We need a folding stand on wheels for people who cut full sheets on their own: joiners, shopfitters, drywall crews. It should carry sheets on edge across a site, then stand at the table saw and swing a sheet level so that it slides straight onto the table. At the moment they drag the boards or wait for a second pair of hands. Plan on 4,000 a year.

Sheets are 1,219 x 2,438 mm. It has to carry two 19 mm ones at a time, 140 kg at worst, through a 760 mm doorway and over 10 mm thresholds. At the saw it's one sheet at a time, up to 35 kg. Swinging that up should take no more than 100 N of hand force. It should lock within 2 degrees of level, and let go again with one hand and under 60 N. Saw tables run from 750 to 950 mm high, so it must match those without tools, in steps of 15 mm or finer, and stand by itself with the sheet level at any of them. The stand itself should weigh 12.5 kg at most and fold to 250 mm deep, so it can hang on a van wall. It'll live in damp vans and sawdust, from 0 to 40 °C.

We're a general metal products shop with tube, sheet and wire work, machining, presses and welding. The usual outside firms do castings, forgings, extrusions, mouldings, rubber, plating and paint, and catalogue parts are fine.

**Design reasoning**

**What the sheets ask for**

1. **Loads.** Two sheets at 140 kg weigh 1,373 N. I size for 1,560 N, to allow for rough handling. One 35 kg sheet weighs 343 N, and its middle lies 610 mm from its lower edge.

**Rolling one way, feeding the other**

2. **Two wheels, one behind the other along the sheet.** Wheels side by side on a common axle, as on a sack truck, would move the sheet broadside, and 2,438 mm doesn't pass a 760 mm doorway. Four castors would stand by themselves, but they would need brakes when the sheet is pushed at the saw. In-line wheels roll along the sheet, and feeding pushes across them.

3. **148 mm wheels.** On a 10 mm threshold a wheel needs a push of 0.58 of its load (√(2·74·10 − 10²)/(74 − 10)). A 100 mm wheel needs 0.75. With the sheets centred, each wheel carries (1,560 + 108)/2 = 834 N, and is bought for 100 kg. Sheets set down 34 mm off centre use that up (147 x 360/1,560), so wheels with a higher rating have to be found.

4. **A frame that leans back 20 degrees on a folding rear leg.** On vertical posts nothing would press a standing sheet against its cradle. The price is that the head moves 91 mm rearward over its full height travel (265 x sin 20), toward the foot. The leg opens 35 degrees and puts the foot's contact 379 mm behind the wheels'.

**Swinging a sheet with one hand**

5. **Pivots near the sheet's middle.** Hinged at its lower edge, a sheet takes 343 x 610/1,219 = 172 N at the far edge, which fails the 100 N limit. I put the pivots 21 mm above the sheet's middle. The worst moment is then 343 N x 104 mm = 36 N m, or 56 N at the lower edge, plus the cradle's own weight. The ledge end stays the heavier, so the cradle hangs by itself.

6. **Two spring latches hold it level.** With 100 N of hand load on the ledge, about 75 N m must be held. A friction joint between the 18 mm pivot collars and their washers would need about 12 kN from each bolt (37.5/(2 x 0.2 x 0.0076)), ten times what a hand knob gives. Instead, each pawl drops behind a hook on a 3 mm plate. The hook's face is a 6 degree ramp, which takes up play and is too shallow to push the pawl out. A stop bar blocks the swing 0.7 degrees past level. One bent handle joins both latches.

**Matching the saw's height**

7. **Risers in the uprights.** Tubes of 22 x 22 x 1.5 slide in uprights of 30 x 30 x 1.5. The travel of about 265 mm along the lean gives sheet heights of 721 to 968 mm.

8. **Pins carry the load; knobs stop the shake.** An M8 knob turned with 2 N m pushes about 1,250 N. With frictions of 0.2 and 0.25 on the riser's two faces, two knobs hold about 1,125 N. The load along the risers is 1,560 x cos 20 plus some 50 N of head, or 1,517 N, so clamps alone lose. Each riser therefore has 22 holes at 12.5 mm, for a screwed C45 pin. Even if one pin takes everything, its thread core sees 1,517 x 7.45/26.5 = 426 MPa, against a yield of about 430 for quenched and tempered 22 mm bar, so only just. The pins must be sprung, so that they drop in unaided and are never left out, with plain 8 mm shanks behind 6 mm noses, as the holes are 8 mm: 1,517 x 7.45/50.3 = 225 MPa. Drawing both at once has to be worked out.

9. **Moulded guides.** Raw tube bores vary, so the PA6 sleeve and foot are 26.2 mm square for a 27 mm nominal bore. They are grooved for the weld seam, and crush ribs take up the sleeve's play.

**Ledge, cradle and leg**

10. **Ledge.** It is 2.5 mm S355 with 41 mm of clear depth for two 19 mm sheets. If the whole load lands on one end, the 96 mm of fold outside the hoop sees about 300 MPa, too much for S235.

11. **Hoop.** A 25.4 x 1.2 tube supports the sheet to about 770 mm above the ledge, well past its middle. The top bends rearward and leaves a hand about 90 mm behind the sheet.

12. **Leg lock.** A rod across each leg's top butts on a 3 mm plate on the upright and takes the spreading load. A double snap button only stops the open leg from closing; folded, its outer button holds the leg in an 8.8 mm hole. The open leg's 10 mm holes leave the 8 mm buttons loose, so that they catch while the rods do the locating.

**How it is made**

- Base bar, uprights, legs, foot bar: sawn stock tube, drilled and MIG welded; the legs' bevels are milled. Drain holes of 6 mm lie under uprights and legs.
- Risers: sawn and drilled, then zinc plated because they slide. Their open ends let the plating bath out.
- Hoop: CNC tube bending, with radii of about two diameters or more and straights for the clamp. The cross tube's ends are coped to fit it.
- Ledge, top plate, hinge brackets: laser and press brake, each in one thickness.
- Stop plates: cropped from 25 x 3 flat bar, and welded to the uprights before the brackets go on.
- Side plates, hook plates, latches, pads: 8,000 of each a year, blanked in dies, with rounded corners.
- Handle: bent rod. Springs: coiled stainless wire.
- Guide sleeves and riser feet: injection moulded, with draft.
- Height pins and pivot bushes: turned. Plain bushes and axle sleeves: sawn tube.
- Weldments are powder coated, with threads masked.
- Label: printed vinyl on the top plate's front, where the hoop keeps the sheets off it. It says: both height pins home before loading; set the height with the cradle latched level; lean sheets back as you set them down; swing them by the lower edge.
- Bought: wheels, knobs, snap button, caps, plugs, weld nuts and fasteners. The wheels' bearings are pressed 0.15 mm tight into polypropylene, which at 40 °C opens by about 0.07 mm.

**Order of assembly**

1. Weld nuts to brackets; weld frame, leg, cradle, and handle with latches. Coat.
2. Fit plugs, caps and wheels. Put the button and bushes into the leg, and bolt it to the frame.
3. Put a guide sleeve on each riser, snap in its foot, lay in the pad and slide the set into the upright. Add keeper screw, height pin and knob.
4. Fit latches, springs, pivot bushes and hook plates to the cradle, then bolt it to the risers. Stick on the label.
5. Check that both latches, both height pins and the leg button catch unaided.

**Check against the brief**

- 140 kg: missed as long as a height pin can be left out, since the knobs alone don't hold it and the label can only say so. By sum the stand carries it with the sheets centred between the wheels and both height pins home. With the load hanging at full height, each leg stop presses about 2.7 kN on a wall that I estimate bears 4.2. On uneven ground the toes may take that load, 322 mm behind the hinges instead of the foot's 122: 2.7 x 379/579 x 322/122 = 4.7 kN, so a 3 mm plate there spreads it over 6 mm more of the upright's two side walls, which adds about 2 x 1.5 x 6 x 235 = 4.2 kN. The leg's bevel makes room for the plate and leaves 6.3 mm of wall ahead of the hinge bush, with 4,700/(4 x 1.5 x 6.3) = 124 MPa of shear against a yield of about 136. That is too close on an estimated force, so the legs need 2 mm walls, which bring it to 93 MPa. To be proved by test.
- Two 19 mm sheets: met, 41 mm.
- Doorway: met, under 500 mm across at any height setting, with the sheets leaning 20 degrees.
- 10 mm threshold: to be tested with a full load. From rest a wheel asks for 0.58 x 834 = 484 N of push, so how one person gets it over has to be worked out first. At 20 degrees of lean the folded foot's caps clear the floor by only about 12 mm.
- Swing force: about 65 N by estimate; to be tested.
- Level within 2 degrees: missed if the leg locks short of its stop. With the leg fully open it is about 1.2 at worst by estimate; to be measured. That puts the sheet's far edge up to 12 mm off. A leg locked short lifts the rear by about 6 mm in 354, or 1 degree more. That makes 2.2, so the lock's play must shrink.
- Release: estimated at 26 to 47 N; to be tested.
- Table heights: 721 to 968 mm in steps of 11.7 mm, without tools, as drawn; open until one person can draw both sprung pins and move the head.
- Standing with a level sheet: missed, as it stands only if left alone. The sheet's middle lies 136 mm inside the foot at the lowest height, but 45 mm at the highest, where about 32 N rearward may tip it. This is the main weakness. It needs a tipping test, and the label says to swing the sheet by its lower edge. The foot bar needs toes that swing out with the leg, just off the floor and 200 mm further back: a 100 N push asks for (100 − 32) x 0.97/451 = 0.15 m, and a leg locked short 25 mm more.
- Mass: about 11.2 kg as drawn; to be weighed again with the parts still to be added.
- Folded depth: about 210 mm as drawn, from ledge lip to hinge brackets; to be checked with the toes, which must fold into the 40 mm left and no nearer the floor than the foot's caps. How it hangs on the van wall isn't drawn yet.
- Damp and 0 to 40 °C: coated, plated and drained; the bearing seats need a heat and cold test, as polypropylene relaxes. In lasting damp PA6 swells by 1% or more, which takes the riser feet from 26.2 mm to the 26.5 of the tightest bore, so they must be acetal.
- Sawdust: not shown. Shielding for the risers, hooks and sprung pins has to be worked out, then tried in dust.

Other trade-offs:

- At the lowest setting, with the leg out, roughly 300 N straight down on the ledge tips the stand forward, so sheets must lean back as they are set down. One sheet already weighs 343 N, so the base bar needs toes too, set down under the ledge's lip as the leg opens. How the leg moves both pairs of toes has to be worked out.
- A leg locked short of its stop stands about 25 mm further in.
- Nothing damps the cradle on release. A falling sheet can strike the user, so a damper must brake the downward swing only. Its size and place have to be worked out.
- The hanging cradle passes within a few millimetres of the knobs at the lowest setting, so height is set with it latched level. Under full load it may also come that close to the tyres at the low settings; to be tested.

I have yet to put the sprung pins, the toes, the damper, the thicker leg walls, the tighter leg lock, the stronger wheels, the acetal riser feet, the dust shielding, the wall hanging and the label into the model that follows. All of them hold up its release, and 1.3 kg is left for them.

design.py (build123d, millimetres) builds the pieces and their assembly, and ends with product, the parts list, where each made piece names the folder of its shop programs. Its other words: bodies: what moves as one, the first standing still; joins: how the copies of a body hold; joints: a tree, each at 0 in the pose drawn; after: joints that move first; holds_by: the pair that keeps a setting, or hand, or load; lifted: off the floor for this move; flexible: thin and springy; stops: copies that meet at the end of a range; followers: pushed along until they touch; rolls: how it runs on the floor; springs: their two ends; order: each copy with the way it comes from, and how far; show: about six seconds of the product at work; comes_out: pulls right out; along: threaded on before the wire is fixed; carries: the load of its use; yearly: how many are made in a year; spec: the ratings, loads, sizes and flows of such a product; aside: pushed off its place meanwhile. Part 1 of 2:

FILE: design.py
"""Tilting panel carrier and saw feed stand.

The frame leans back. In it, x runs along the base bar, v rearward and w up the uprights, from the middle of the base bar.
"""
from math import acos, atan2, cos, degrees, dist, hypot, radians, sin, sqrt, tan

from build123d import *


# Main frame
LEAN = 20
TUBE, TUBE_WALL, TUBE_R = 30, 1.5, 3
BASE_L = 457
UPRIGHT_X, BRACKET_TOP = 85, 530
DRAIN_D = 6  # through base bar and foot bar, under each upright and leg
KNOB_W, KNOB_HOLE = 496, 9
BOLT_HOLE = 8.3  # M8, with room for the coat
BUSH_D, BUSH_WALL, BUSH_HOLE, BUSH_PROUD = 12, 1.8, 12.3, 0.5  # the M8 bolts clamp these at 10 N m, and not the tubes
HOLE_PLAY = 0.2  # round what is put through a hole and welded or clamped
ROD_D = 6.5  # release handle; also the spring rod and the leg stops
BRACKET_T, BRACKET_H, BRACKET_R = 2, 70, 4
BRACKET_PLAY, HINGE_BUSH_PLAY = 0.7, 0.4  # each side of the leg, and along its bush: room for the coat and the welding jigs
BRACKET_TOP_V = 21  # the cheeks' rear edge starts here and follows the open leg

# Leg
OPEN = 35
HINGE_V, HINGE_W = 37, 489
LEG_HEAD, LEG_STOP_W = 32, 24  # above the hinge: the bevelled tube, and the rod across it that butts on the stop plate
STOP_PLATE, STOP_PLATE_T = 25, 3  # a square on the upright's rear face; it spreads the rod's load
FOOT_L = 464
CAP_SKIN, CAP_END, CAP_DEEP, CAP_GRIP = 1.8, 4, 17, 0.6
PLUG_END, PLUG_DEEP, PLUG_WALL, PLUG_GRIP = 4, 13, 1.2, 0.08  # the shanks' sprung ribs are drawn as one wall
BUTTON_AT = (-6, -18)  # across and along the leg, from the hinge
BUTTON_D, BUTTON_STAND = 8, 5  # a double snap button, pinched through both cheeks
LOCK_HOLE, FOLDED_HOLE = 10, 8.8  # the stops locate the leg, so the buttons have room for coat, welding and the hinge's play
BUTTON_R, BUTTON_PLAY, BUTTON_SWING = 2, 0.3, 7
LEAF_L, LEAF_T, LEAF_R = 48, 0.6, 6  # its leaf spring

# Wheels, bought with their bearings
WHEEL_X, WHEEL_V = 180, -37.5
TYRE_D, TYRE_W, TYRE_R = 148, 27, 12.5
RIM_D, RIM_W, RIM_WALL, RIM_LIP = 116, 25, 2.5, 2
GROOVE_DEEP, GROOVE_FLOOR = 4, 6  # the tyre is keyed in the rim's groove
BOSS_D, BOSS_W, WEB_T, WEB_Z, BLEND_R = 38, 32, 3.2, 9, 2.5
RIBS, RIB_T, RIB_TOP, RIB_REACH, RIB_R, RIB_BLEND_R = 6, 3.5, 15, 48, 120, 10
RIB_TURN = (10, 32)
RIB_BACK = 10  # depth of the ribs behind the middle
BEARING_BORE, BEARING_D, BEARING_W, INNER_RING_D, RING_PLAY = 10, 30, 9, 16.4, 0.4  # ball bearing 6200
BEARING_GRIP = 0.15  # the hub's seats are this much under the bearings, so that the PP still grips them at 40 C
SHIELD_D, SHIELD_DEEP = 25, 0.6
SLEEVE_D, SLEEVE_WALL, SLEEVE_BACK = 16, 2.8, 0.5  # axle sleeve
AXLE_L, AXLE_THREAD_L = 85, 26  # DIN 931 M10, with a plain shank in the sleeve

# Risers and knobs
RISER, RISER_WALL, RISER_R = 22, 1.5, 2.5
RISER_V, RISER_L, RISER_HEAD = 1, 480, 15  # set back, to leave room for the pad
PIVOT_W, BOLT_PITCH = 759, 67
LIFT = 115
GUIDE_L, GUIDE_FLANGE, GUIDE_LAND = 54, 2, 10  # guide sleeve in the upright's mouth; its tail stops the riser's foot
SHANK_FIT, GUIDE_PLAY, GUIDE_TAIL_W = 0.2, 0.4, 12
BORE_PLAY, SEAM_W, SEAM_DEEP = 0.8, 7, 0.6  # sleeve and foot pass a raw bore of 26.5, and its weld seam, which lies to the front
CRUSH_X, CRUSH_L, CRUSH_TIP_R = 10.5, 10, 0.3  # tapered crush ribs take up the sleeve's play
KEEPER_AT, KEEPER_D, KEEPER_L, KEEPER_HOLE = (9, 521), 4, 6, 5  # an M4 screw in the left cheek keeps the sleeve in
RISER_FOOT_T, PRONG_L, PRONG_T, PRONG_ROOT, FOOT_PEG = 3.5, 22, 2.5, -0.5, 16  # the foot slides in the upright's bore
PEG_D, PEG_H, PEG_HOLE = 8, 0.8, 8.3  # the foot snaps into a cross hole
DRAFT = 0.5
# The knobs clamp the risers against shake. The load stands on two height pins, each screwed into a row of holes in its riser's left face.
PIN_W, STEP, STEP_HOLE = 505, 12.5, 8
PIN_HEAD_D, PIN_HEAD_H, PIN_THREAD_L, PIN_NOSE_D, PIN_NOSE_L = 22, 8, 15, 6, 6  # M8, with a plain nose
PIN_RELIEF_D, PIN_RELIEF_L, PIN_EDGE, PIN_TURNS = 6.2, 2.5, 0.8, 5  # so many turns free the riser
PAD_W, PAD_H, PAD_R, PAD_T, PAD_PLAY = 18, 30, 3, 2, 0.3  # steel pad, shut in a window of the sleeve
KNOB_D, KNOB_H, KNOB_HUB_D, KNOB_HUB_H, KNOB_LOBES = 38, 26, 16, 16, 6
STUD_D, STUD_PITCH, STUD_L = 8, 1.25, 30  # M8
INSERT_D, INSERT_L = 9, 20
WELD_NUT_AF, WELD_NUT_H, WELD_FLANGE_D, WELD_FLANGE_T = 13, 10, 22.5, 2  # DIN 977 M8

# Cradle
HOOP_D, HOOP_WALL, KNEE_R, GRIP_R = 25.4, 1.2, 50, 80
HOOP_X, HOOP_V, HOOP_FOOT, HOOP_KNEE = 127, -78, 125.5, 917
GRIP_ANGLE, GRIP_L = 37, 149
CROSS_W, COPE_LAND, VENT_D = 684, 6, 3
TOP_T, TOP_WIDE, TOP_W, TOP_H, TOP_FLANGE = 1.2, 260, 671, 209, 33  # thickness, width and upper flange
GUSSET_TIP, GUSSET_L, GUSSET_R = 7, 20, 2  # outside the side plates the flanges taper to the hoop
LEDGE_L, LEDGE_T = 457, 2.5
LEDGE_R = 4  # inside both bends, as S355 needs
LEDGE_CLEAR = 41  # takes two 19 mm sheets
BACK_H, BACK_R, LIP_H, LIP_R, SLOT_W = 52.5, 32, 12.5, 3, 10

# Tilt head: places are (v, w) from the tilt pivot, with the cradle hanging
PLATE_T, PLATE_PLAY = 3, 0.4
SIDE_HOLES, SIDE_HOLE_D = [(7, 37), (7, -37)], 6
COLLAR_D, PIVOT_PLAY = 18, 1  # the pivot bush's collar, and the side plate's float on its neck
SPIGOT_D, SPIGOT_L, SPIGOT_HOLE = 10.5, 2.5, 10.8  # locates the pivot bush in the hook plate
HOOK_FRONT, LOBE_H, HORN_ANGLE = -16.5, 12, -73  # hook plate: front edge, metal below its lower bolt, where its cam begins
BAR_D, BAR_AT, BAR_SEAT_R = 10, (-18.5, -45), 5.2  # stop bar: lies in seats of the hook plates when hanging, under their horns when level
HANG = 0.7  # degrees that the seats hold the cradle forward: the head's play lets it sink back, and under load the hoop stays off the tyres
LATCH_W, LATCH_HOLE, LATCH_SCREW_HOLE = 75, 8.3, 6.4
PAWL_L, PAWL_W, PAWL_R, PAWL_ANGLE = 24, 9, 2, 40
RELEASE, FACE_MIDDLE = 32, 10  # the latch's swing, and where in it the pawl meets the middle of the hook's face
FACE_BACK, OVERSWING = 0.5, 0.7  # degrees of tilt: the face stands back so that the pawl is right home at level, and the horn lies past level
WEDGE, FACE_ARC, FACE_END = 6, 9, 15  # the hook's face is a self-locking ramp that takes up the play; half its arc, half its span
TAIL_L, TAIL_R = 33, 11
HANDLE_H, HANDLE_TOP, HANDLE_SLOPE, HANDLE_R, HANDLE_END_R = 41, 102, 55, 25, 10
SPRING_D, SPRING_WIRE, SPRING_COILS, SPRING_PRELOAD, SPRING_X = 11, 1.5, 13, 6, 90
SHOULDER_D, SHOULDER_L, SHOULDER_M, SHOULDER_THREAD_L, SHOULDER_NECK_L = 8, 6, 6, 11, 1  # latch screw
SHOULDER_HEAD_D, SHOULDER_HEAD_H, SOCKET_AF, SOCKET_DEEP = 13, 5.5, 4, 3.3

# Standard fasteners: across flats and heights
HEX_BOLT = {4: (7, 2.8), 8: (13, 5.3), 10: (16, 6.4)}  # ISO 4017, DIN 931
LOCK_NUT = {6: (10, 5.2, 7), 8: (13, 6.8, 9.2), 10: (16, 8.4, 11.4)}  # ISO 7040
WASHER_BORE, WASHER_D, WASHER_T = 8.4, 16, 1.6  # ISO 7089 M8


def turned(point, angle, about=(0, 0)):
    """A (v, w) point turned the way the cradle tilts: top rearward."""
    v, w, a = point[0] - about[0], point[1] - about[1], radians(angle)
    return about[0] + v * cos(a) + w * sin(a), about[1] - v * sin(a) + w * cos(a)


def on_pawl(along, inward):
    """A point from the latch's pivot: along the pawl, and across it toward the tilt pivot."""
    return turned((inward, -along), PAWL_ANGLE)


def on_hook(angle, tangent):
    """A point of the hook's face, so many degrees round its arc, on the tangent at another angle."""
    v, w = turned((0, -PAWL_L / cos(radians(angle - tangent))), FACE_ANGLE + angle)
    return turned((FACE_CENTRE[0] + v, FACE_CENTRE[1] + w + LATCH_W), TILT - FACE_BACK)


# Worked out
TILT = 90 - LEAN
LEVEL = TILT - HANG  # the swing from the seats
BORE = TUBE - 2 * TUBE_WALL
RAKE = radians(OPEN - LEAN)
AXLE_Z = (TYRE_D / 2 - TYRE_R) * cos(radians(LEAN)) + TYRE_R + (WHEEL_V + TYRE_W / 2 - TYRE_R) * sin(radians(LEAN))
FOOT_Z = (TUBE / 2 - TUBE_R) * (cos(RAKE) + sin(RAKE)) + TUBE_R + CAP_SKIN
LEG_L = (AXLE_Z + turned((HINGE_V, HINGE_W), LEAN)[1] - FOOT_Z) / cos(RAKE)  # hinge to the foot bar's middle
BEVEL = HINGE_V - TUBE / 2 - STOP_PLATE_T - ROD_D  # hinge to the bevel, which faces the upright when the leg is open
UPRIGHT_TOP = BRACKET_TOP - GUIDE_FLANGE
BRACKET_W = BRACKET_TOP - BRACKET_H
BRACKET_IN = TUBE / 2 + BRACKET_PLAY
BRACKET_OUT = BRACKET_IN + BRACKET_T
BRACKET_FRONT = -TUBE / 2 - BRACKET_T
BRACKET_BOTTOM_V = BRACKET_TOP_V + BRACKET_H * tan(radians(OPEN))
HINGE = (HINGE_V, HINGE_W - BRACKET_W)
LOCK_HOLES = [turned((HINGE[0] + BUTTON_AT[0], HINGE[1] + BUTTON_AT[1]), -swing, HINGE) for swing in (OPEN, 0)]  # open, folded
SLEEVE_FRONT = WHEEL_V + BOSS_W / 2
SLEEVE_L = TUBE / 2 + SLEEVE_BACK - SLEEVE_FRONT
RISER_BORE = RISER - 2 * RISER_WALL
RISER_END = RISER_HEAD - RISER_L
RISER_IN = UPRIGHT_X - RISER / 2
GUIDE_TAIL = UPRIGHT_TOP - (PIVOT_W + RISER_END + PRONG_ROOT + LIFT)
HOOK_X = UPRIGHT_X + RISER / 2
SIDE_X = HOOK_X + PLATE_T + WASHER_T + PLATE_PLAY
HANDLE_X = HOOK_X + PLATE_T
GUSSET_X = SIDE_X + PLATE_T + HOLE_PLAY
HINGE_BUSH_L, HOOK_BUSH_L = 2 * BRACKET_IN - HINGE_BUSH_PLAY, RISER - RISER_WALL + BUSH_PROUD
COLLAR_T, NECK_L = SIDE_X - HANDLE_X - PIVOT_PLAY / 2, PLATE_T + PIVOT_PLAY
PIVOT_BUSH_L = COLLAR_T + NECK_L
CROSS_L = 2 * (HOOP_X - COPE_LAND)
TOP_V = HOOP_V + HOOP_D / 2
LEDGE_V = HOOP_V - sqrt(HOOP_D ** 2 - SLOT_W ** 2) / 2 - LEDGE_T
NOSE = on_pawl(PAWL_L - PAWL_R, PAWL_W / 2 - PAWL_R)
CAM_R = hypot(NOSE[0], NOSE[1] + LATCH_W) - PAWL_R  # the hook plate's edge, on which the pawl rides
FACE_ANGLE = degrees(atan2(-NOSE[0], -NOSE[1])) + FACE_MIDDLE - WEDGE  # the line of thrust between the pawl's nose and the hook's face
FACE_CENTRE = [a + b for a, b in zip(turned(NOSE, FACE_MIDDLE), turned((0, PAWL_L - PAWL_R), FACE_ANGLE))]
ROD_V, ROD_W = turned(on_pawl(PAWL_L - 2 * PAWL_R, -(PAWL_W + ROD_D) / 2), RELEASE)
ROD_AT = (ROD_V, ROD_W + LATCH_W)  # spring rod: anchors the springs and stops the pawls
HANDLE_AT = (0, LATCH_W + TAIL_L)
SPRING_L = dist(ROD_AT, HANDLE_AT) + ROD_D + SPRING_WIRE
DROP = PIVOT_W - BOLT_PITCH - LOBE_H - BRACKET_TOP
GUIDE_SIZE = BORE - BORE_PLAY
STEPS = int((DROP + LIFT) / STEP) + 1
TOP_STEP = PIN_W + DROP - PIVOT_W - (STEP_HOLE - PIN_NOSE_D) / 2  # the hole whose upper edge rests on the pin at the lowest height
PIN_L = PIN_THREAD_L + PIN_NOSE_L
LEFT_HOLES = [((RISER_V, PIN_W), KNOB_HOLE), (KEEPER_AT, KEEPER_HOLE)]  # for height pin and keeper screw, in upright and sleeve

# Outlines of the stamped plates: (v, w, corner radius)
SIDE_FRONT, SIDE_LOW, SIDE_HIGH = TOP_V + TOP_T - RISER_V, TOP_W - PIVOT_W, TOP_W + TOP_H - PIVOT_W
EAR_V, EAR_H = -59, 14
SIDE_OUTLINE = [(SIDE_FRONT, SIDE_LOW, 2), (EAR_V, SIDE_LOW, 2), (EAR_V, SIDE_LOW - EAR_H, 3), (-20, SIDE_LOW - EAR_H, 3), (-20, -66, 8),
                (-6, -54, 10), (21, -45, 15), (21, 58, 20), (-25, SIDE_HIGH + EAR_H, 3), (EAR_V, SIDE_HIGH + EAR_H, 3),
                (EAR_V, SIDE_HIGH, 2), (SIDE_FRONT, SIDE_HIGH, 2)]
HORN_W = turned(BAR_AT, TILT + OVERSWING)[1] + BAR_D / 2
HORN_V = (CAM_R - HORN_W * cos(radians(HORN_ANGLE))) / sin(radians(HORN_ANGLE))
HOOK_ROOT, HOOK_MIDDLE, HOOK_TIP = on_hook(-FACE_END, -FACE_ARC), on_hook(0, FACE_ARC), on_hook(FACE_END, FACE_ARC)
RAMP_ANGLE = degrees(atan2(*HOOK_TIP) - acos(CAM_R / hypot(*HOOK_TIP)))  # the ramp to the tip leaves the cam here
CAM_CORNER = turned((0, CAM_R / cos(radians(RAMP_ANGLE - HORN_ANGLE) / 2)), (RAMP_ANGLE + HORN_ANGLE) / 2)
BAR_V, BAR_W = turned(BAR_AT, HANG)
SEAT_V = BAR_V + BAR_D / 2 + (sqrt(2) - 1) * BAR_SEAT_R  # the corner of the seat's square vee
SEAT = [(HOOK_FRONT, BAR_W + SEAT_V - HOOK_FRONT, 1.5), (SEAT_V, BAR_W, BAR_SEAT_R), (HOOK_FRONT, BAR_W - SEAT_V + HOOK_FRONT, 1.5)]
HOOK_OUTLINE = [(HOOK_FRONT, -BOLT_PITCH - LOBE_H, 10), (13, -BOLT_PITCH - LOBE_H, 15), (60, -12, 30), (63, 8, 20), (*HOOK_ROOT, 1.5),
                (*HOOK_MIDDLE, PAWL_L), (*HOOK_TIP, 1.5), (*CAM_CORNER, CAM_R), (HORN_V, HORN_W, 3), (HOOK_FRONT, HORN_W, 25), *SEAT]
LATCH_OUTLINE = [(*on_pawl(PAWL_L, -PAWL_W / 2), PAWL_R), (*on_pawl(PAWL_L, PAWL_W / 2), PAWL_R), (*on_pawl(13, PAWL_W / 2), 6),
                 (-1, -9, 8), (9, -8, 8), (TAIL_R, TAIL_L + TAIL_R, 10), (-TAIL_R, TAIL_L + TAIL_R, 10), (*on_pawl(8, -PAWL_W / 2), 3)]
PAD_OUTLINE = [(x * PAD_W / 2, y * PAD_H / 2, PAD_R) for x, y in ((-1, -1), (1, -1), (1, 1), (-1, 1))]

UP = (Align.CENTER, Align.CENTER, Align.MIN)
DOWN = (Align.CENTER, Align.CENTER, Align.MAX)


def square_tube(length, size=TUBE, wall=TUBE_WALL, radius=TUBE_R, start=0):
    with BuildPart() as tube:
        with BuildSketch(Plane.XY.offset(start)):
            RectangleRounded(size, size, radius)
            RectangleRounded(size - 2 * wall, size - 2 * wall, radius - wall, mode=Mode.SUBTRACT)
        extrude(amount=length)
    return tube.part


def round_tube(diameter, bore, length):
    with BuildPart() as tube:
        Cylinder(diameter / 2, length, align=UP)
        Hole(bore / 2)
    return tube.part


def rod(diameter, length):
    with BuildPart() as part:
        Cylinder(diameter / 2, length)
    return part.part


def bush(length):
    return round_tube(BUSH_D, BUSH_D - 2 * BUSH_WALL, length)


def plate(outline, holes, thickness=PLATE_T):
    with BuildPart() as part:
        with BuildSketch():
            with BuildLine():
                FilletPolyline([corner[:2] for corner in outline], radius=[corner[2] for corner in outline], close=True)
            make_face()
            for place, diameter in holes:
                with Locations(place):
                    Circle(diameter / 2, mode=Mode.SUBTRACT)
        extrude(amount=thickness, dir=(0, 0, 1))
    return part.part


def channel(corners, thickness, radius=None):
    """The section of a bent sheet, from its middle line; the inside radius is one thickness unless given."""
    with BuildSketch() as section:
        with BuildLine():
            FilletPolyline(corners, radius=(radius or thickness) + thickness / 2)
        trace(line_width=thickness)
    return section.sketch


def drafted_block(width, depth, bottom, top, radius, shift=0):
    """A block that tapers both ways from the mould's parting, the XZ plane."""
    with BuildPart() as block:
        with BuildSketch(Plane.XZ) as side, Locations((0, (bottom + top) / 2)):
            Rectangle(width, top - bottom)
        extrude(side.sketch, amount=depth / 2 - shift, taper=DRAFT)
        extrude(side.sketch, amount=-depth / 2 - shift, taper=DRAFT)
        fillet(block.edges().filter_by(Axis.Z).filter_by(lambda edge: abs(edge.center().Y) > radius), radius)
    return block.part


def snap_pegs(bore):
    """Two pegs that stand out of a tube's bore along x, bevelled on top, where they go in first."""
    with BuildPart() as pegs:
        with BuildSketch(Plane.YZ.offset(bore / 2 - PEG_H)):
            Circle(PEG_D / 2)
        extrude(amount=2 * PEG_H)
        split(bisect_by=Plane(origin=(bore / 2 + PEG_H, 0, 0), z_dir=(PEG_D / 2, 0, PEG_H + SHANK_FIT)), keep=Keep.BOTTOM)
        mirror(about=Plane.YZ)
    return pegs.part


def drained_bar(length):
    with BuildPart() as bar:
        add(square_tube(length, start=-length / 2))
        with Locations(Plane.YZ), Locations((0, -UPRIGHT_X), (0, UPRIGHT_X)):
            Hole(DRAIN_D / 2)
    return bar.part


def make_base_bar():
    with BuildPart() as bar:
        add(drained_bar(BASE_L))
        with Locations(Plane.XZ), Locations((0, -WHEEL_X), (0, WHEEL_X)):
            Hole((SLEEVE_D + HOLE_PLAY) / 2)
    return bar.part


def make_axle_sleeve():
    return round_tube(SLEEVE_D, SLEEVE_D - 2 * SLEEVE_WALL, SLEEVE_L)


def left_holes(base, length):
    """The holes for height pin and keeper screw, from the middle leftward, in a piece whose origin lies at w = base."""
    with BuildPart() as holes:
        with BuildSketch(Plane.YZ):
            for (v, w), diameter in LEFT_HOLES:
                with Locations((v, w - base)):
                    Circle(diameter / 2)
        extrude(amount=-length)
    return holes.part


def make_upright():
    with BuildPart() as upright:
        add(square_tube(UPRIGHT_TOP - TUBE / 2, start=TUBE / 2))
        with Locations(Plane.XZ.offset(TUBE / 2)), Locations((0, KNOB_W)):
            Hole(KNOB_HOLE / 2, depth=2 * TUBE_WALL)
        add(left_holes(0, TUBE), mode=Mode.SUBTRACT)
    return upright.part


def guide_bore(end):
    """The sleeve's bore: a straight land at the mouth, on whose rear face the riser is clamped, and wider below it."""
    size, middle = RISER + GUIDE_PLAY, (0, RISER_V - GUIDE_PLAY / 2)
    wider = 2 * (end - GUIDE_LAND) * tan(radians(DRAFT))
    with BuildPart() as bore:
        for z, width in ((GUIDE_FLANGE, size), (-GUIDE_LAND, size), (-end, size + wider)):
            with BuildSketch(Plane.XY.offset(z)), Locations(middle):
                RectangleRounded(width, width, RISER_R)
        loft(ruled=True)
    return bore.part

def make_guide_sleeve():
    rib = BORE / 2 - BORE_PLAY  # the front face, and the ribs' axes
    with BuildPart() as guide:
        add(drafted_block(TUBE, TUBE, 0, GUIDE_FLANGE, TUBE_R))
        add(drafted_block(GUIDE_SIZE, GUIDE_SIZE, -GUIDE_L, GUIDE_FLANGE / 2, TUBE_R - TUBE_WALL, BORE_PLAY / 2))
        with Locations((0, -rib, -GUIDE_TAIL)):
            Box(GUIDE_TAIL_W, BORE / 4, GUIDE_TAIL, align=(Align.CENTER, Align.MIN, Align.MIN))
            Box(SEAM_W, 2 * SEAM_DEEP, GUIDE_TAIL, align=UP, mode=Mode.SUBTRACT)
        for s in SIDES:  # at the front corners, at the sides, and on the tail, which they keep over the foot
            with Locations((s * CRUSH_X, -rib, 0), (s * rib, 0, 0), (s * (SEAM_W + GUIDE_TAIL_W) / 4, -rib, CRUSH_L - GUIDE_TAIL)):
                Cone(CRUSH_TIP_R, BORE_PLAY, CRUSH_L, align=DOWN)
        add(guide_bore(GUIDE_TAIL), mode=Mode.SUBTRACT)
        with BuildSketch(Plane.XZ), Locations((0, KNOB_W - UPRIGHT_TOP)):
            RectangleRounded(PAD_W + PAD_PLAY, PAD_H + PAD_PLAY, PAD_R)
        extrude(amount=TUBE / 2, mode=Mode.SUBTRACT)
        add(left_holes(UPRIGHT_TOP, TUBE), mode=Mode.SUBTRACT)
    return guide.part


def make_pressure_pad():
    return plate(PAD_OUTLINE, [], PAD_T)


def make_height_pin():  # the head's knurl is drawn plain
    with BuildPart() as pin:
        Cylinder(PIN_HEAD_D / 2, PIN_HEAD_H, align=UP)
        with Locations((0, 0, -PIN_RELIEF_L)):
            Cylinder(STUD_D / 2, PIN_THREAD_L - PIN_RELIEF_L, align=DOWN)
        Cylinder(PIN_NOSE_D / 2, PIN_L, align=DOWN)
        Cylinder(PIN_RELIEF_D / 2, PIN_RELIEF_L, align=DOWN)
        rims = pin.edges().filter_by(GeomType.CIRCLE).group_by(Axis.Z)
        chamfer([rims[n].sort_by(SortBy.RADIUS)[-1] for n in (0, 1, -2, -1)], PIN_EDGE)
    return pin.part

def make_hinge_bracket():
    side, front = BRACKET_IN + BRACKET_T / 2, BRACKET_FRONT + BRACKET_T / 2
    with BuildPart() as bracket:
        with BuildSketch():
            add(channel([(-side, BRACKET_BOTTOM_V), (-side, front), (side, front), (side, BRACKET_BOTTOM_V)], BRACKET_T))
        extrude(amount=BRACKET_H, dir=(0, 0, 1))
        with BuildSketch(Plane.YZ) as cheek:
            Polygon((BRACKET_FRONT, 0), (BRACKET_BOTTOM_V, 0), (BRACKET_TOP_V, BRACKET_H), (BRACKET_FRONT, BRACKET_H), align=None)
            fillet(cheek.vertices().sort_by(Axis.X)[-2:], BRACKET_R)
            with Locations(HINGE):
                Circle(BOLT_HOLE / 2, mode=Mode.SUBTRACT)
        extrude(amount=BRACKET_OUT, both=True, mode=Mode.INTERSECT)
        with Locations(Plane.XZ), Locations((0, KNOB_W - BRACKET_W)):
            Hole(KNOB_HOLE / 2)
        for (v, w), diameter in (((RISER_V, PIN_W), KNOB_HOLE), (KEEPER_AT, KEEPER_D)):  # in the left cheek
            with Locations(Plane.YZ.offset(-BRACKET_IN)), Locations((v, w - BRACKET_W)):
                Hole(diameter / 2, depth=BRACKET_T)
    return bracket.part


def make_lock_bracket():
    with BuildPart() as bracket:
        add(make_hinge_bracket())
        with Locations(Plane.YZ), Locations(LOCK_HOLES[0]):
            Hole(LOCK_HOLE / 2)
        with Locations(Plane.YZ.offset(-BRACKET_IN)), Locations(LOCK_HOLES[1]):  # in the outer cheek only
            Hole(FOLDED_HOLE / 2, depth=BRACKET_T)
    return bracket.part


def make_leg():
    with BuildPart() as leg:
        add(square_tube(LEG_L - TUBE / 2 + LEG_HEAD, start=TUBE / 2 - LEG_L))
        split(bisect_by=Plane.XZ.rotated((-OPEN, 0, 0)).offset(BEVEL), keep=Keep.BOTTOM)
        with Locations(Plane.YZ):
            Hole(BUSH_HOLE / 2)
        with Locations(Plane.YZ), Locations(BUTTON_AT):
            Hole((BUTTON_D + BUTTON_PLAY) / 2)
    return leg.part


def make_leg_stop():
    return rod(ROD_D, TUBE)


def make_stop_plate():
    with BuildPart() as stop:
        Box(STOP_PLATE, STOP_PLATE_T, STOP_PLATE, align=(Align.CENTER, Align.MIN, Align.CENTER))
    return stop.part


def make_hinge_bush():
    return bush(HINGE_BUSH_L)


def make_foot_bar():
    return drained_bar(FOOT_L)


def riser_tube(face):
    """A riser with its row of holes in the outer face (1) or the inner one (-1)."""
    with BuildPart() as riser:
        add(square_tube(RISER_L, RISER, RISER_WALL, RISER_R, RISER_END))
        with Locations(Plane.YZ.offset(-RISER / 2)), Locations((0, 0), (0, -BOLT_PITCH)):
            Hole(BUSH_HOLE / 2, depth=2 * RISER_WALL)
        with Locations(Plane.YZ), Locations((0, 0), (0, -BOLT_PITCH)):
            Hole(BOLT_HOLE / 2)
        with Locations(Plane.YZ), Locations((0, RISER_END + FOOT_PEG)):
            Hole(PEG_HOLE / 2)
        with Locations(Plane.YZ.offset(face * RISER / 2)), Locations(*[(0, TOP_STEP - n * STEP) for n in range(STEPS)]):
            Hole(STEP_HOLE / 2, depth=2 * RISER_WALL)
    return riser.part


def make_riser():
    return riser_tube(1)


def make_right_riser():
    return riser_tube(-1)


def make_riser_foot():
    shank, shift = RISER_BORE - SHANK_FIT, (BORE_PLAY - GUIDE_PLAY) / 2 - RISER_V
    with BuildPart() as foot:
        add(drafted_block(GUIDE_SIZE, GUIDE_SIZE, -RISER_FOOT_T, 0, TUBE_R, shift))
        chamfer(foot.edges().filter_by(lambda edge: max(end.Z for end in edge.vertices()) < -RISER_FOOT_T / 2 and abs(edge.center().Y) > 0.1), 1)
        with Locations((0, shift - GUIDE_SIZE / 2, 0)):
            Box(SEAM_W, 2 * SEAM_DEEP, RISER_FOOT_T, align=DOWN, mode=Mode.SUBTRACT)
        add(drafted_block(shank, shank, PRONG_ROOT, PRONG_L, RISER_R - RISER_WALL))
        with BuildSketch(Plane.XZ), Locations((0, PRONG_ROOT + PRONG_L)):  # the gap between the two prongs
            RectangleRounded(shank - 2 * PRONG_T, 2 * PRONG_L, PRONG_T / 2)
        extrude(amount=BORE, both=True, taper=-DRAFT, mode=Mode.SUBTRACT)
        with Locations((0, 0, FOOT_PEG)):
            add(snap_pegs(RISER_BORE))
    return foot.part


def make_hook_bush():
    return bush(HOOK_BUSH_L)


def make_pivot_bush():
    with BuildPart() as pivot:
        Cylinder(COLLAR_D / 2, COLLAR_T, align=UP)
        Cylinder(BUSH_D / 2, PIVOT_BUSH_L, align=UP)
        Cylinder(SPIGOT_D / 2, SPIGOT_L, align=DOWN)
        Hole(BOLT_HOLE / 2)
    return pivot.part


HOOK_HOLES = [((0, 0), SPIGOT_HOLE), ((0, -BOLT_PITCH), BOLT_HOLE)]
SIDE_PLATE_HOLES = [((0, 0), BUSH_HOLE), ((0, LATCH_W), LATCH_SCREW_HOLE), (BAR_AT, BAR_D + HOLE_PLAY), (ROD_AT, ROD_D + HOLE_PLAY),
                    *[(place, SIDE_HOLE_D) for place in SIDE_HOLES]]
LATCH_HOLES = [((0, 0), LATCH_HOLE), ((0, TAIL_L), ROD_D + HOLE_PLAY)]


def make_hook_plate():
    return plate(HOOK_OUTLINE, HOOK_HOLES)


def make_side_plate():
    return plate(SIDE_OUTLINE, SIDE_PLATE_HOLES)


def make_latch():
    return plate(LATCH_OUTLINE, LATCH_HOLES)


def make_stop_bar():
    return rod(BAR_D, 2 * (SIDE_X + PLATE_T))


def make_spring_rod():
    return rod(ROD_D, 2 * (SIDE_X + PLATE_T))


def make_release_handle():
    knee = HANDLE_TOP / 2 + HANDLE_H / tan(radians(HANDLE_SLOPE))
    with BuildPart() as handle:
        with BuildLine(Plane.XZ):
            FilletPolyline((-HANDLE_X, 0), (-knee, 0), (-HANDLE_TOP / 2, HANDLE_H), (HANDLE_TOP / 2, HANDLE_H), (knee, 0), (HANDLE_X, 0),
                           radius=[HANDLE_END_R, HANDLE_R, HANDLE_R, HANDLE_END_R])
        with BuildSketch(Plane.YZ.offset(-HANDLE_X)):
            Circle(ROD_D / 2)
        sweep()
    return handle.part


def make_latch_spring():  # the coils and both hooks are drawn as one tube
    return round_tube(SPRING_D, SPRING_D - 2 * SPRING_WIRE, SPRING_L)


def make_hoop():
    knee = HOOP_KNEE - HOOP_FOOT
    grip = turned((0, knee + GRIP_L), GRIP_ANGLE, (0, knee))
    side = [(0, 0), (0, knee), grip]
    with BuildPart() as hoop:
        with BuildLine():
            path = [(-HOOP_X, *point) for point in side] + [(HOOP_X, *point) for point in reversed(side)]
            corners = [Vector(point) for point in path]
            last = corners[0]
            for before, corner, after, radius in zip(corners, corners[1:], corners[2:], (KNEE_R, GRIP_R, GRIP_R, KNEE_R)):
                way_in, way_out = (corner - before).normalized(), (after - corner).normalized()
                setback = radius * tan(radians(way_in.get_angle(way_out) / 2))
                Line(last, corner - way_in * setback)
                last = corner + way_out * setback
                TangentArc(corner - way_in * setback, last, tangent=way_in)
            Line(last, corners[-1])
        with BuildSketch(), Locations(path[0]):
            Circle(HOOP_D / 2)
            Circle(HOOP_D / 2 - HOOP_WALL, mode=Mode.SUBTRACT)
        sweep()
    return hoop.part


def make_cross_tube():
    with BuildPart() as tube:
        with BuildSketch(Plane.YZ):
            Circle(HOOP_D / 2)
            Circle(HOOP_D / 2 - HOOP_WALL, mode=Mode.SUBTRACT)
        extrude(amount=CROSS_L / 2, both=True)
        with Locations((-HOOP_X, 0), (HOOP_X, 0)):
            Cylinder(HOOP_D / 2, 2 * HOOP_D, mode=Mode.SUBTRACT)
        Cylinder(VENT_D / 2, HOOP_D, align=UP, mode=Mode.SUBTRACT)  # vent for welding
    return tube.part


def make_top_plate():
    mid, half = TOP_T / 2, TOP_WIDE / 2
    with BuildPart() as top:
        with BuildSketch(Plane.YZ):
            add(channel([(TOP_FLANGE, mid), (mid, mid), (mid, TOP_H - mid), (TOP_FLANGE, TOP_H - mid)], TOP_T))
        extrude(amount=half, both=True)
        with BuildSketch() as plan:
            Polygon((-half, 0), (half, 0), (half, GUSSET_TIP), (half - GUSSET_L, TOP_FLANGE), (GUSSET_L - half, TOP_FLANGE),
                    (-half, GUSSET_TIP), align=None)
            fillet(plan.vertices().group_by(Axis.Y)[1], GUSSET_R)
        extrude(amount=TOP_H, mode=Mode.INTERSECT)
        with Locations(Plane.XZ), Locations((0, TOP_H / 2)), GridLocations(SIDE_X + GUSSET_X, TOP_H, 2, 2):  # slots for the side plates
            Box(GUSSET_X - SIDE_X, 4 * TOP_T, 2 * TOP_FLANGE, mode=Mode.SUBTRACT)
    return top.part


def make_ledge():
    mid, lip = LEDGE_T / 2, -LEDGE_CLEAR - LEDGE_T / 2
    with BuildPart() as ledge:
        with BuildSketch(Plane.YZ):
            add(channel([(mid, BACK_H), (mid, mid), (lip, mid), (lip, LIP_H)], LEDGE_T, LEDGE_R))
        extrude(amount=LEDGE_L / 2, both=True)
        tops = ledge.edges().filter_by(Axis.Y).filter_by(lambda edge: edge.center().Z > LEDGE_R + LEDGE_T).group_by(Axis.Z)
        fillet(tops[1], BACK_R)
        fillet(tops[0], LIP_R)
        with Locations((-HOOP_X, 0), (HOOP_X, 0)):  # weld slots, in which the hoop's sides lie
            Box(SLOT_W, 2 * LEDGE_R, BACK_H, align=UP, mode=Mode.SUBTRACT)
    return ledge.part


# Bought parts
def groove():
    """The rim's groove as (radius, z), from one face to the other."""
    half = [(RIM_D / 2, RIM_W / 2), (RIM_D / 2, RIM_W / 2 - RIM_LIP), (RIM_D / 2 - GROOVE_DEEP, GROOVE_FLOOR / 2)]
    return half + [(r, -z) for r, z in reversed(half)]


def make_hub():
    boss, mouth, throat, back = BOSS_D / 2, RIM_D / 2 - RIM_WALL, RIM_D / 2 - GROOVE_DEEP - RIM_WALL, WEB_Z - WEB_T
    with BuildPart() as hub:
        with BuildSketch(Plane.XZ):  # the ribs' crown
            with BuildLine():
                Polyline((boss - 1, RIB_TOP), (boss - 1, -RIB_BACK), (throat + 1, -GROOVE_FLOOR / 2), (throat + 1, WEB_Z - 1), (RIB_REACH, WEB_Z))
                RadiusArc((RIB_REACH, WEB_Z), (boss - 1, RIB_TOP), RIB_R)
            make_face()
        revolve(axis=Axis.Z)
        with BuildSketch() as ribs:
            Circle(boss + 1)
            with PolarLocations(0, RIBS):
                Rectangle(RIM_D / 2, RIB_T, align=(Align.MIN, Align.CENTER))
            fillet(ribs.vertices().filter_by(lambda corner: hypot(corner.X, corner.Y) < RIB_REACH), RIB_BLEND_R)
        extrude(amount=BOSS_W / 2, both=True, mode=Mode.INTERSECT)
        with BuildSketch(Plane.XZ) as section:
            Polygon((0, -BOSS_W / 2), (boss, -BOSS_W / 2), (boss, back), (throat, back), (throat, -GROOVE_FLOOR / 2), (mouth, -RIM_W / 2),
                    *reversed(groove()), (mouth, RIM_W / 2), (throat + 1, WEB_Z), (boss, WEB_Z), (boss, BOSS_W / 2), (0, BOSS_W / 2), align=None)
            fillet(section.vertices().filter_by_position(Axis.Y, WEB_Z - 0.1, WEB_Z + 0.1).sort_by(Axis.X)[-1], BLEND_R)
        revolve(axis=Axis.Z)
        with Locations(Plane.XY.offset(BOSS_W / 2), Plane.YX.offset(BOSS_W / 2)):
            CounterBoreHole(SHIELD_D / 2, (BEARING_D - BEARING_GRIP) / 2, BEARING_W)
    return hub.part


def make_tyre():
    with BuildPart() as tyre:
        with BuildSketch(Plane.XZ) as section:
            Polygon(*groove(), (RIM_D / 2 + 2, -TYRE_W / 2), (TYRE_D / 2, -TYRE_W / 2), (TYRE_D / 2, TYRE_W / 2), (RIM_D / 2 + 2, TYRE_W / 2), align=None)
            fillet(section.vertices().group_by(Axis.X)[-1], TYRE_R)
        revolve(axis=Axis.Z)
    return tyre.part


def make_bearing_outer_ring():
    with BuildPart() as ring:
        Cylinder(BEARING_D / 2, BEARING_W, align=DOWN)
        CounterBoreHole((INNER_RING_D + RING_PLAY) / 2, SHIELD_D / 2, SHIELD_DEEP)
    return ring.part


def make_bearing_inner_ring():  # a wheel's two inner rings and the spacer between them are drawn as one
    return round_tube(INNER_RING_D, BEARING_BORE, BOSS_W)


def hexagon(across, height):
    with BuildPart() as part:
        with BuildSketch():
            RegularPolygon(across / 2, 6, major_radius=False)
        extrude(amount=height)
        with BuildSketch(Plane.XZ):
            rise = across * tan(radians(30)) / 4
            Polygon((0, 0), (across / 2, 0), (0.75 * across, rise), (0.75 * across, height - rise), (across / 2, height), (0, height), align=None)
        revolve(axis=Axis.Z, mode=Mode.INTERSECT)
    return part.part


def make_bolt(thread, length):
    with BuildPart() as bolt:
        add(hexagon(*HEX_BOLT[thread]))
        Cylinder(thread / 2, length, align=DOWN)
        chamfer(bolt.edges().sort_by(Axis.Z)[0], 0.6)
    return bolt.part


def make_lock_nut(thread):
    across, height, overall = LOCK_NUT[thread]
    with BuildPart() as nut:
        add(hexagon(across, height))
        with Locations((0, 0, height)):
            Cone(0.47 * across, 0.4 * across, overall - height, align=UP)
        Hole(thread / 2)
    return nut.part


def make_weld_nut():
    with BuildPart() as nut:
        add(hexagon(WELD_NUT_AF, WELD_NUT_H))
        Cylinder(WELD_FLANGE_D / 2, WELD_FLANGE_T, align=UP)
        Hole(STUD_D / 2)
    return nut.part


def make_latch_screw():
    with BuildPart() as screw:
        Cylinder(SHOULDER_D / 2, SHOULDER_L, align=UP)
        Cylinder(SHOULDER_M / 2, SHOULDER_THREAD_L, align=DOWN)
        with Locations((0, 0, SHOULDER_L)):
            Cylinder(SHOULDER_HEAD_D / 2, SHOULDER_HEAD_H, align=UP)
        with BuildSketch(screw.faces().sort_by(Axis.Z)[-1]):
            RegularPolygon(SOCKET_AF / 2, 6, major_radius=False)
        extrude(amount=-SOCKET_DEEP, mode=Mode.SUBTRACT)
    return screw.part

def make_knob():  # the stud's knurled insert is drawn plain
    with BuildPart() as knob:
        with BuildSketch(Plane.XY.offset(KNOB_HUB_H)) as star:
            Circle(KNOB_D / 2)
            with PolarLocations(0.55 * KNOB_D, KNOB_LOBES):
                Circle(0.15 * KNOB_D, mode=Mode.SUBTRACT)
            fillet(star.vertices(), 0.12 * KNOB_D)
        extrude(amount=KNOB_H - KNOB_HUB_H)
        fillet(knob.faces().filter_by(Axis.Z).edges(), 2)
        Cylinder(KNOB_HUB_D / 2, KNOB_HUB_H, align=UP)
        Cylinder(INSERT_D / 2, INSERT_L, align=UP, mode=Mode.SUBTRACT)
    return knob.part


def make_knob_stud():
    with BuildPart() as stud:
        Cylinder(INSERT_D / 2, INSERT_L, align=UP)
        Cylinder(STUD_D / 2, STUD_L, align=DOWN)
        chamfer(stud.edges().sort_by(Axis.Z)[0], 0.75)
    return stud.part


def make_foot_cap():
    with BuildPart() as cap:
        with BuildSketch(Plane.XY.offset(-CAP_DEEP)):
            RectangleRounded(TUBE + 2 * CAP_SKIN, TUBE + 2 * CAP_SKIN, TUBE_R + CAP_SKIN)
        extrude(amount=CAP_DEEP + CAP_END)
        fillet(cap.faces().sort_by(Axis.Z)[-1].edges(), 1.5)
        with BuildSketch():
            RectangleRounded(TUBE - CAP_GRIP, TUBE - CAP_GRIP, TUBE_R)
        extrude(amount=-CAP_DEEP, mode=Mode.SUBTRACT)
    return cap.part


def make_tube_plug():
    with BuildPart() as plug:
        with BuildSketch():
            RectangleRounded(TUBE, TUBE, TUBE_R)
        extrude(amount=PLUG_END)
        fillet(plug.faces().sort_by(Axis.Z)[-1].edges(), 1.5)
        add(square_tube(PLUG_DEEP, BORE + PLUG_GRIP, PLUG_WALL, TUBE_R - TUBE_WALL + PLUG_GRIP / 2, -PLUG_DEEP))
    return plug.part


def make_hoop_plug():
    bore = HOOP_D - 2 * HOOP_WALL
    with BuildPart() as plug:
        Cylinder(HOOP_D / 2, PLUG_END, align=DOWN)
        fillet(plug.edges().sort_by(Axis.Z)[0], 1.5)
        add(round_tube(bore + PLUG_GRIP, bore - 2 * PLUG_WALL, PLUG_DEEP))
    return plug.part


def make_button_leaf():
    leaf, toe = (BORE - LEAF_T) / 2, BUTTON_D / 2 + 2
    with BuildPart() as spring:
        with BuildSketch(Plane.XZ):
            with BuildLine():
                FilletPolyline((toe, leaf), (toe - LEAF_L, leaf), (toe - LEAF_L, -leaf), (toe, -leaf), radius=LEAF_R)
            trace(line_width=LEAF_T)
        extrude(amount=BUTTON_D / 2 + 1, both=True)
    return spring.part


def make_lock_button():
    with BuildPart() as button:
        with Locations((0, 0, BORE / 2)):
            Cylinder(BUTTON_D / 2, TUBE_WALL + BUTTON_STAND, align=UP)
        fillet(button.faces().sort_by(Axis.Z)[-1].edges(), BUTTON_R)
    return button.part


# Places
FRAME = Pos(0, 0, AXLE_Z) * Rot(-LEAN, 0, 0)
LEG = FRAME * Pos(0, HINGE_V, HINGE_W) * Rot(OPEN, 0, 0)
FOOT = LEG * Pos(0, 0, -LEG_L)
HEAD = FRAME * Pos(0, RISER_V, PIVOT_W)
CRADLE = HEAD * Rot(-HANG, 0, 0)
HUNG = CRADLE * Pos(0, -RISER_V, -PIVOT_W)  # the frame's v and w, turned with the cradle
LATCH = CRADLE * Pos(0, 0, LATCH_W)
BUTTON = LEG * Pos(-UPRIGHT_X, *BUTTON_AT) * Plane(origin=(0, 0, 0), x_dir=(0, 0, 1), z_dir=(1, 0, 0)).location
BUTTONS = [BUTTON, BUTTON * Rot(180, 0, 0)]  # inner, outer
FLAT = Plane.YZ.location  # a plate's x along v, its y along w
FORWARD, REARWARD = Rot(90, 0, 0), Rot(-90, 0, 0)
SIDES = (-1, 1)

PAD_V = RISER_V - RISER / 2
KNOB_V = PAD_V - PAD_T - STUD_L
SPRING_SLOPE = degrees(atan2(HANDLE_AT[0] - ROD_AT[0], HANDLE_AT[1] - ROD_AT[1]))
# Each spring is hooked over the spring rod and over the handle's end.
SPRINGS = [CRADLE * Pos(s * SPRING_X, *ROD_AT) * Rot(-SPRING_SLOPE, 0, 90) * Pos(0, 0, -(ROD_D + SPRING_WIRE) / 2) for s in SIDES]
WHEELS = [FRAME * Pos(s * WHEEL_X, WHEEL_V, 0) * FORWARD for s in SIDES]
BEARINGS = [wheel * Rot(face, 0, 0) * Pos(0, 0, BOSS_W / 2) for wheel in WHEELS for face in (180, 0)]


def outward(base, x, v=0, w=0):
    """A left and a right place, x from the middle, each with its z pointing outward."""
    return [base * Pos(s * x, v, w) * Rot(0, s * 90, 0) for s in SIDES]


def inward(base, x, v=0, w=0):
    return [place * Rot(180, 0, 0) for place in outward(base, x, v, w)]


def on_left_cheeks(v, w, proud=0):
    """A place on the left cheek of each bracket, with its z pointing left."""
    return [FRAME * Pos(s * UPRIGHT_X - BRACKET_OUT - proud, v, w) * Rot(0, -90, 0) for s in SIDES]


def plates(base, x):
    """A left and a right plate, with their inner faces x from the middle."""
    return [base * Pos(start, 0, 0) * FLAT for start in (-x - PLATE_T, x)]


def copies(piece, places):
    return [place * piece for place in places]


if __name__ == "__main__":
    washer, nut = round_tube(WASHER_D, WASHER_BORE, WASHER_T), make_lock_nut(8)
    knobs = [FRAME * Pos(s * UPRIGHT_X, KNOB_V, KNOB_W) * FORWARD * Rot(0, 0, 15) for s in SIDES]
    assembly = Compound(children=[
        FRAME * Rot(0, 90, 0) * make_base_bar(),  # Base bar-1
        *copies(make_axle_sleeve(), [FRAME * Pos(s * WHEEL_X, SLEEVE_FRONT, 0) * REARWARD for s in SIDES]),  # Axle sleeve
        *copies(make_upright(), [FRAME * Pos(s * UPRIGHT_X, 0, 0) for s in SIDES]),  # Upright
        FRAME * Pos(-UPRIGHT_X, 0, BRACKET_W) * make_lock_bracket(),  # Lock bracket-1
        FRAME * Pos(UPRIGHT_X, 0, BRACKET_W) * make_hinge_bracket(),  # Hinge bracket-1
        *copies(make_weld_nut(), [FRAME * Pos(s * UPRIGHT_X, BRACKET_FRONT, KNOB_W) * FORWARD for s in SIDES] + on_left_cheeks(RISER_V, PIN_W)),  # Weld nut
        *copies(make_pressure_pad(), [FRAME * Pos(s * UPRIGHT_X, PAD_V, KNOB_W) * FORWARD for s in SIDES]),  # Pressure pad
        *copies(make_height_pin(), on_left_cheeks(RISER_V, PIN_W, WELD_NUT_H)),  # Height pin
        *copies(make_bolt(KEEPER_D, KEEPER_L), on_left_cheeks(*KEEPER_AT)),  # Keeper screw
        *copies(make_guide_sleeve(), [FRAME * Pos(s * UPRIGHT_X, 0, UPRIGHT_TOP) for s in SIDES]),  # Guide sleeve
        *copies(make_tube_plug(), outward(FRAME, BASE_L / 2)),  # Tube plug
        *copies(make_leg(), [LEG * Pos(s * UPRIGHT_X, 0, 0) for s in SIDES]),  # Leg
        *copies(make_leg_stop(), outward(FRAME, UPRIGHT_X, (TUBE + ROD_D) / 2 + STOP_PLATE_T, HINGE_W + LEG_STOP_W)),  # Leg stop
        *copies(make_stop_plate(), [FRAME * Pos(s * UPRIGHT_X, TUBE / 2, HINGE_W + LEG_STOP_W) for s in SIDES]),  # Stop plate
        FOOT * Rot(0, 90, 0) * make_foot_bar(),  # Foot bar-1
        *copies(make_foot_cap(), outward(FOOT, FOOT_L / 2)),  # Foot cap
        BUTTON * make_button_leaf(),  # Button leaf-1
        *copies(make_lock_button(), BUTTONS),  # Lock button
        *copies(make_hinge_bush(), outward(FRAME, UPRIGHT_X - HINGE_BUSH_L / 2, HINGE_V, HINGE_W)),  # Hinge bush
        *copies(make_bolt(8, 45), outward(FRAME, UPRIGHT_X + BRACKET_OUT, HINGE_V, HINGE_W)),  # Hinge bolt
        *copies(nut, inward(FRAME, UPRIGHT_X - BRACKET_OUT, HINGE_V, HINGE_W)),  # Hinge nut
        *copies(make_hub(), [wheel * Rot(0, 0, phase) for wheel, phase in zip(WHEELS, RIB_TURN)]),  # Hub
        *copies(make_tyre(), WHEELS),  # Tyre
        *copies(make_bearing_outer_ring(), BEARINGS),  # Bearing outer ring
        *copies(make_bearing_inner_ring(), [wheel * Pos(0, 0, -BOSS_W / 2) for wheel in WHEELS]),  # Bearing inner ring
        *copies(make_bolt(10, AXLE_L), [FRAME * Pos(s * WHEEL_X, SLEEVE_FRONT + SLEEVE_L, 0) * REARWARD for s in SIDES]),  # Axle bolt
        *copies(make_lock_nut(10), [wheel * Pos(0, 0, BOSS_W / 2) for wheel in WHEELS]),  # Axle nut
        *copies(make_knob(), knobs),  # Knob
        *copies(make_knob_stud(), knobs),  # Knob stud
        HEAD * Pos(-UPRIGHT_X, 0, 0) * Rot(0, 0, 180) * make_riser(),  # Riser-1
        HEAD * Pos(UPRIGHT_X, 0, 0) * make_right_riser(),  # Right riser-1
        *copies(make_riser_foot(), [HEAD * Pos(s * UPRIGHT_X, 0, RISER_END) for s in SIDES]),  # Riser foot
        *copies(make_hook_plate(), plates(HEAD, HOOK_X)),  # Hook plate
        *copies(make_hook_bush(), [place for w in (-BOLT_PITCH, 0) for place in outward(HEAD, RISER_IN - BUSH_PROUD, 0, w)]),  # Hook bush
        *copies(make_bolt(8, 40), outward(HEAD, HOOK_X + PLATE_T, 0, -BOLT_PITCH)),  # Hook bolt
        *copies(nut, inward(HEAD, RISER_IN - BUSH_PROUD, 0, -BOLT_PITCH)),  # Hook nut
        *copies(make_pivot_bush(), outward(HEAD, HANDLE_X)),  # Pivot bush
        *copies(make_bolt(8, 45), outward(HEAD, HANDLE_X + PIVOT_BUSH_L + WASHER_T)),  # Pivot bolt
        *copies(washer, outward(HEAD, HANDLE_X + PIVOT_BUSH_L)),  # Washer
        *copies(nut, inward(HEAD, RISER_IN - BUSH_PROUD)),  # Pivot nut
        *copies(washer, inward(LATCH, SIDE_X)),  # Latch washer
        HUNG * Pos(0, HOOP_V, HOOP_FOOT) * make_hoop(),  # Hoop-1
        *copies(make_hoop_plug(), [HUNG * Pos(s * HOOP_X, HOOP_V, HOOP_FOOT) for s in SIDES]),  # Hoop plug
        HUNG * Pos(0, HOOP_V, CROSS_W) * Rot(180, 0, 0) * make_cross_tube(),  # Cross tube-1
        HUNG * Pos(0, TOP_V, TOP_W) * make_top_plate(),  # Top plate-1
        HUNG * Pos(0, LEDGE_V, HOOP_FOOT) * make_ledge(),  # Ledge-1
        *copies(make_side_plate(), plates(CRADLE, SIDE_X)),  # Side plate
        CRADLE * Pos(0, *BAR_AT) * FLAT * make_stop_bar(),  # Stop bar-1
        CRADLE * Pos(0, *ROD_AT) * FLAT * make_spring_rod(),  # Spring rod-1
        *copies(make_latch(), plates(LATCH, HOOK_X)),  # Latch
        CRADLE * Pos(0, *HANDLE_AT) * make_release_handle(),  # Release handle-1
        *copies(make_latch_screw(), inward(LATCH, SIDE_X)),  # Latch screw
        *copies(make_lock_nut(6), outward(LATCH, SIDE_X + PLATE_T)),  # Latch nut
        *copies(make_latch_spring(), SPRINGS),  # Latch spring
    ])


def at(place, x=0, y=0, z=0):
    return list((place * Pos(x, y, z)).position)


def both(*names):
    return [f"{name}-{n}" for name in names for n in (1, 2)]


def four(name):
    return [f"{name}-{n}" for n in (1, 2, 3, 4)]


def made(folder, finish, material="mild steel S235"):
    return {"folder": folder, "material": material, "finish": finish}


def thread(male, d, pitch, start, end):
    return [{"male": male, "d": d, "pitch": pitch, "from": [0, 0, start], "to": [0, 0, end]}]


def put(names, way, travel):
    return {"put": names, "from": way, "travel": travel}


def from_sides(left, right, travel):
    return [put([left], [-1, 0, 0], travel), put([right], [1, 0, 0], travel)]


def from_outside(name, travel):
    return from_sides(f"{name}-1", f"{name}-2", travel)


def from_inside(name, travel):
    return from_sides(f"{name}-2", f"{name}-1", travel)


def way(angle, length=1):
    """The direction so many degrees rearward of straight up."""
    return [0, *turned((0, length), angle)]


def button_joint(name, place, axis):
    return {"name": name, "type": "hinge", "on": "leg", "moves": name, "at": at(place, LEAF_R - LEAF_L, 0, BORE / 2), "axis": axis,
            "range": [0, BUTTON_SWING], "flexes": "Button leaf-1"}


ORANGE, GREY, S355 = "#ee7a10 paint", "#707a88 paint", "structural steel S355"
ABOVE, BEHIND, BELOW, AHEAD = (way(LEAN + angle) for angle in (0, 90, 180, 270))
BEHIND_HOOP, BELOW_HOOP, AHEAD_HOOP = (way(LEAN + HANG + angle) for angle in (90, 180, 270))
UP_LEG, ACROSS = way(LEAN - OPEN), [-1, 0, 0]
BUTTON_IN = {f"Lock button-{n}": [s * (BUTTON_STAND + TUBE_WALL + 0.1), 0, 0] for n, s in zip((1, 2), SIDES)}
OUT_OF_LEG = [way(LEAN - OPEN - 90, 2), way(LEAN - OPEN, 110)]  # ahead of the leg stop
PINCHED = {"inner button": BUTTON_SWING, "outer button": BUTTON_SWING}
RISERS = ["Riser-1", "Right riser-1"]
SLACKENED = {"left knob": 360, "right knob": 360, "left pin": PIN_TURNS * 360, "right pin": PIN_TURNS * 360}
LEG_BUTTON = "snap button spring clip 8 mm, double, for 30 mm square tube"
STAR_KNOB = "star knob 38, six lobes, M8x30 stud"
WHEEL = "solid wheel 148 x 27, bore 10, ball bearings, rubber, 100 kg"
RATED = 1560

product = {
    "name": "Tilting panel carrier and saw feed stand",
    "yearly": 4000,
    "pieces": {
        "Base bar": made("base_bar", ORANGE),
        "Axle sleeve": made("axle_sleeve", ORANGE),
        "Upright": made("upright", ORANGE),
        "Lock bracket": made("lock_bracket", ORANGE),
        "Hinge bracket": made("hinge_bracket", ORANGE),
        "Pressure pad": made("pressure_pad", "zinc steel", S355),
        "Height pin": made("height_pin", "zinc steel", "steel C45"),
        "Guide sleeve": made("guide_sleeve", "black plastic", "PA6"),
        "Leg": made("leg", ORANGE),
        "Leg stop": made("leg_stop", ORANGE, S355),
        "Stop plate": made("stop_plate", ORANGE),
        "Foot bar": made("foot_bar", ORANGE),
        "Hinge bush": made("hinge_bush", "zinc steel", S355),
        "Riser": made("riser", "zinc steel"),
        "Right riser": made("right_riser", "zinc steel"),
        "Riser foot": made("riser_foot", "black plastic", "PA6"),
        "Hook plate": made("hook_plate", GREY),
        "Hook bush": made("hook_bush", "zinc steel", S355),
        "Pivot bush": made("pivot_bush", "zinc steel", "free-cutting steel 11SMnPb30"),
        "Hoop": made("hoop", GREY),
        "Cross tube": made("cross_tube", GREY),
        "Top plate": made("top_plate", GREY, "steel DC01"),
        "Ledge": made("ledge", GREY, S355),
        "Side plate": made("side_plate", GREY),
        "Stop bar": made("stop_bar", GREY),
        "Spring rod": made("spring_rod", GREY, S355),
        "Latch": made("latch", ORANGE),
        "Release handle": made("release_handle", ORANGE, S355),
        "Latch spring": made("latch_spring", "stainless steel", "stainless steel 304"),
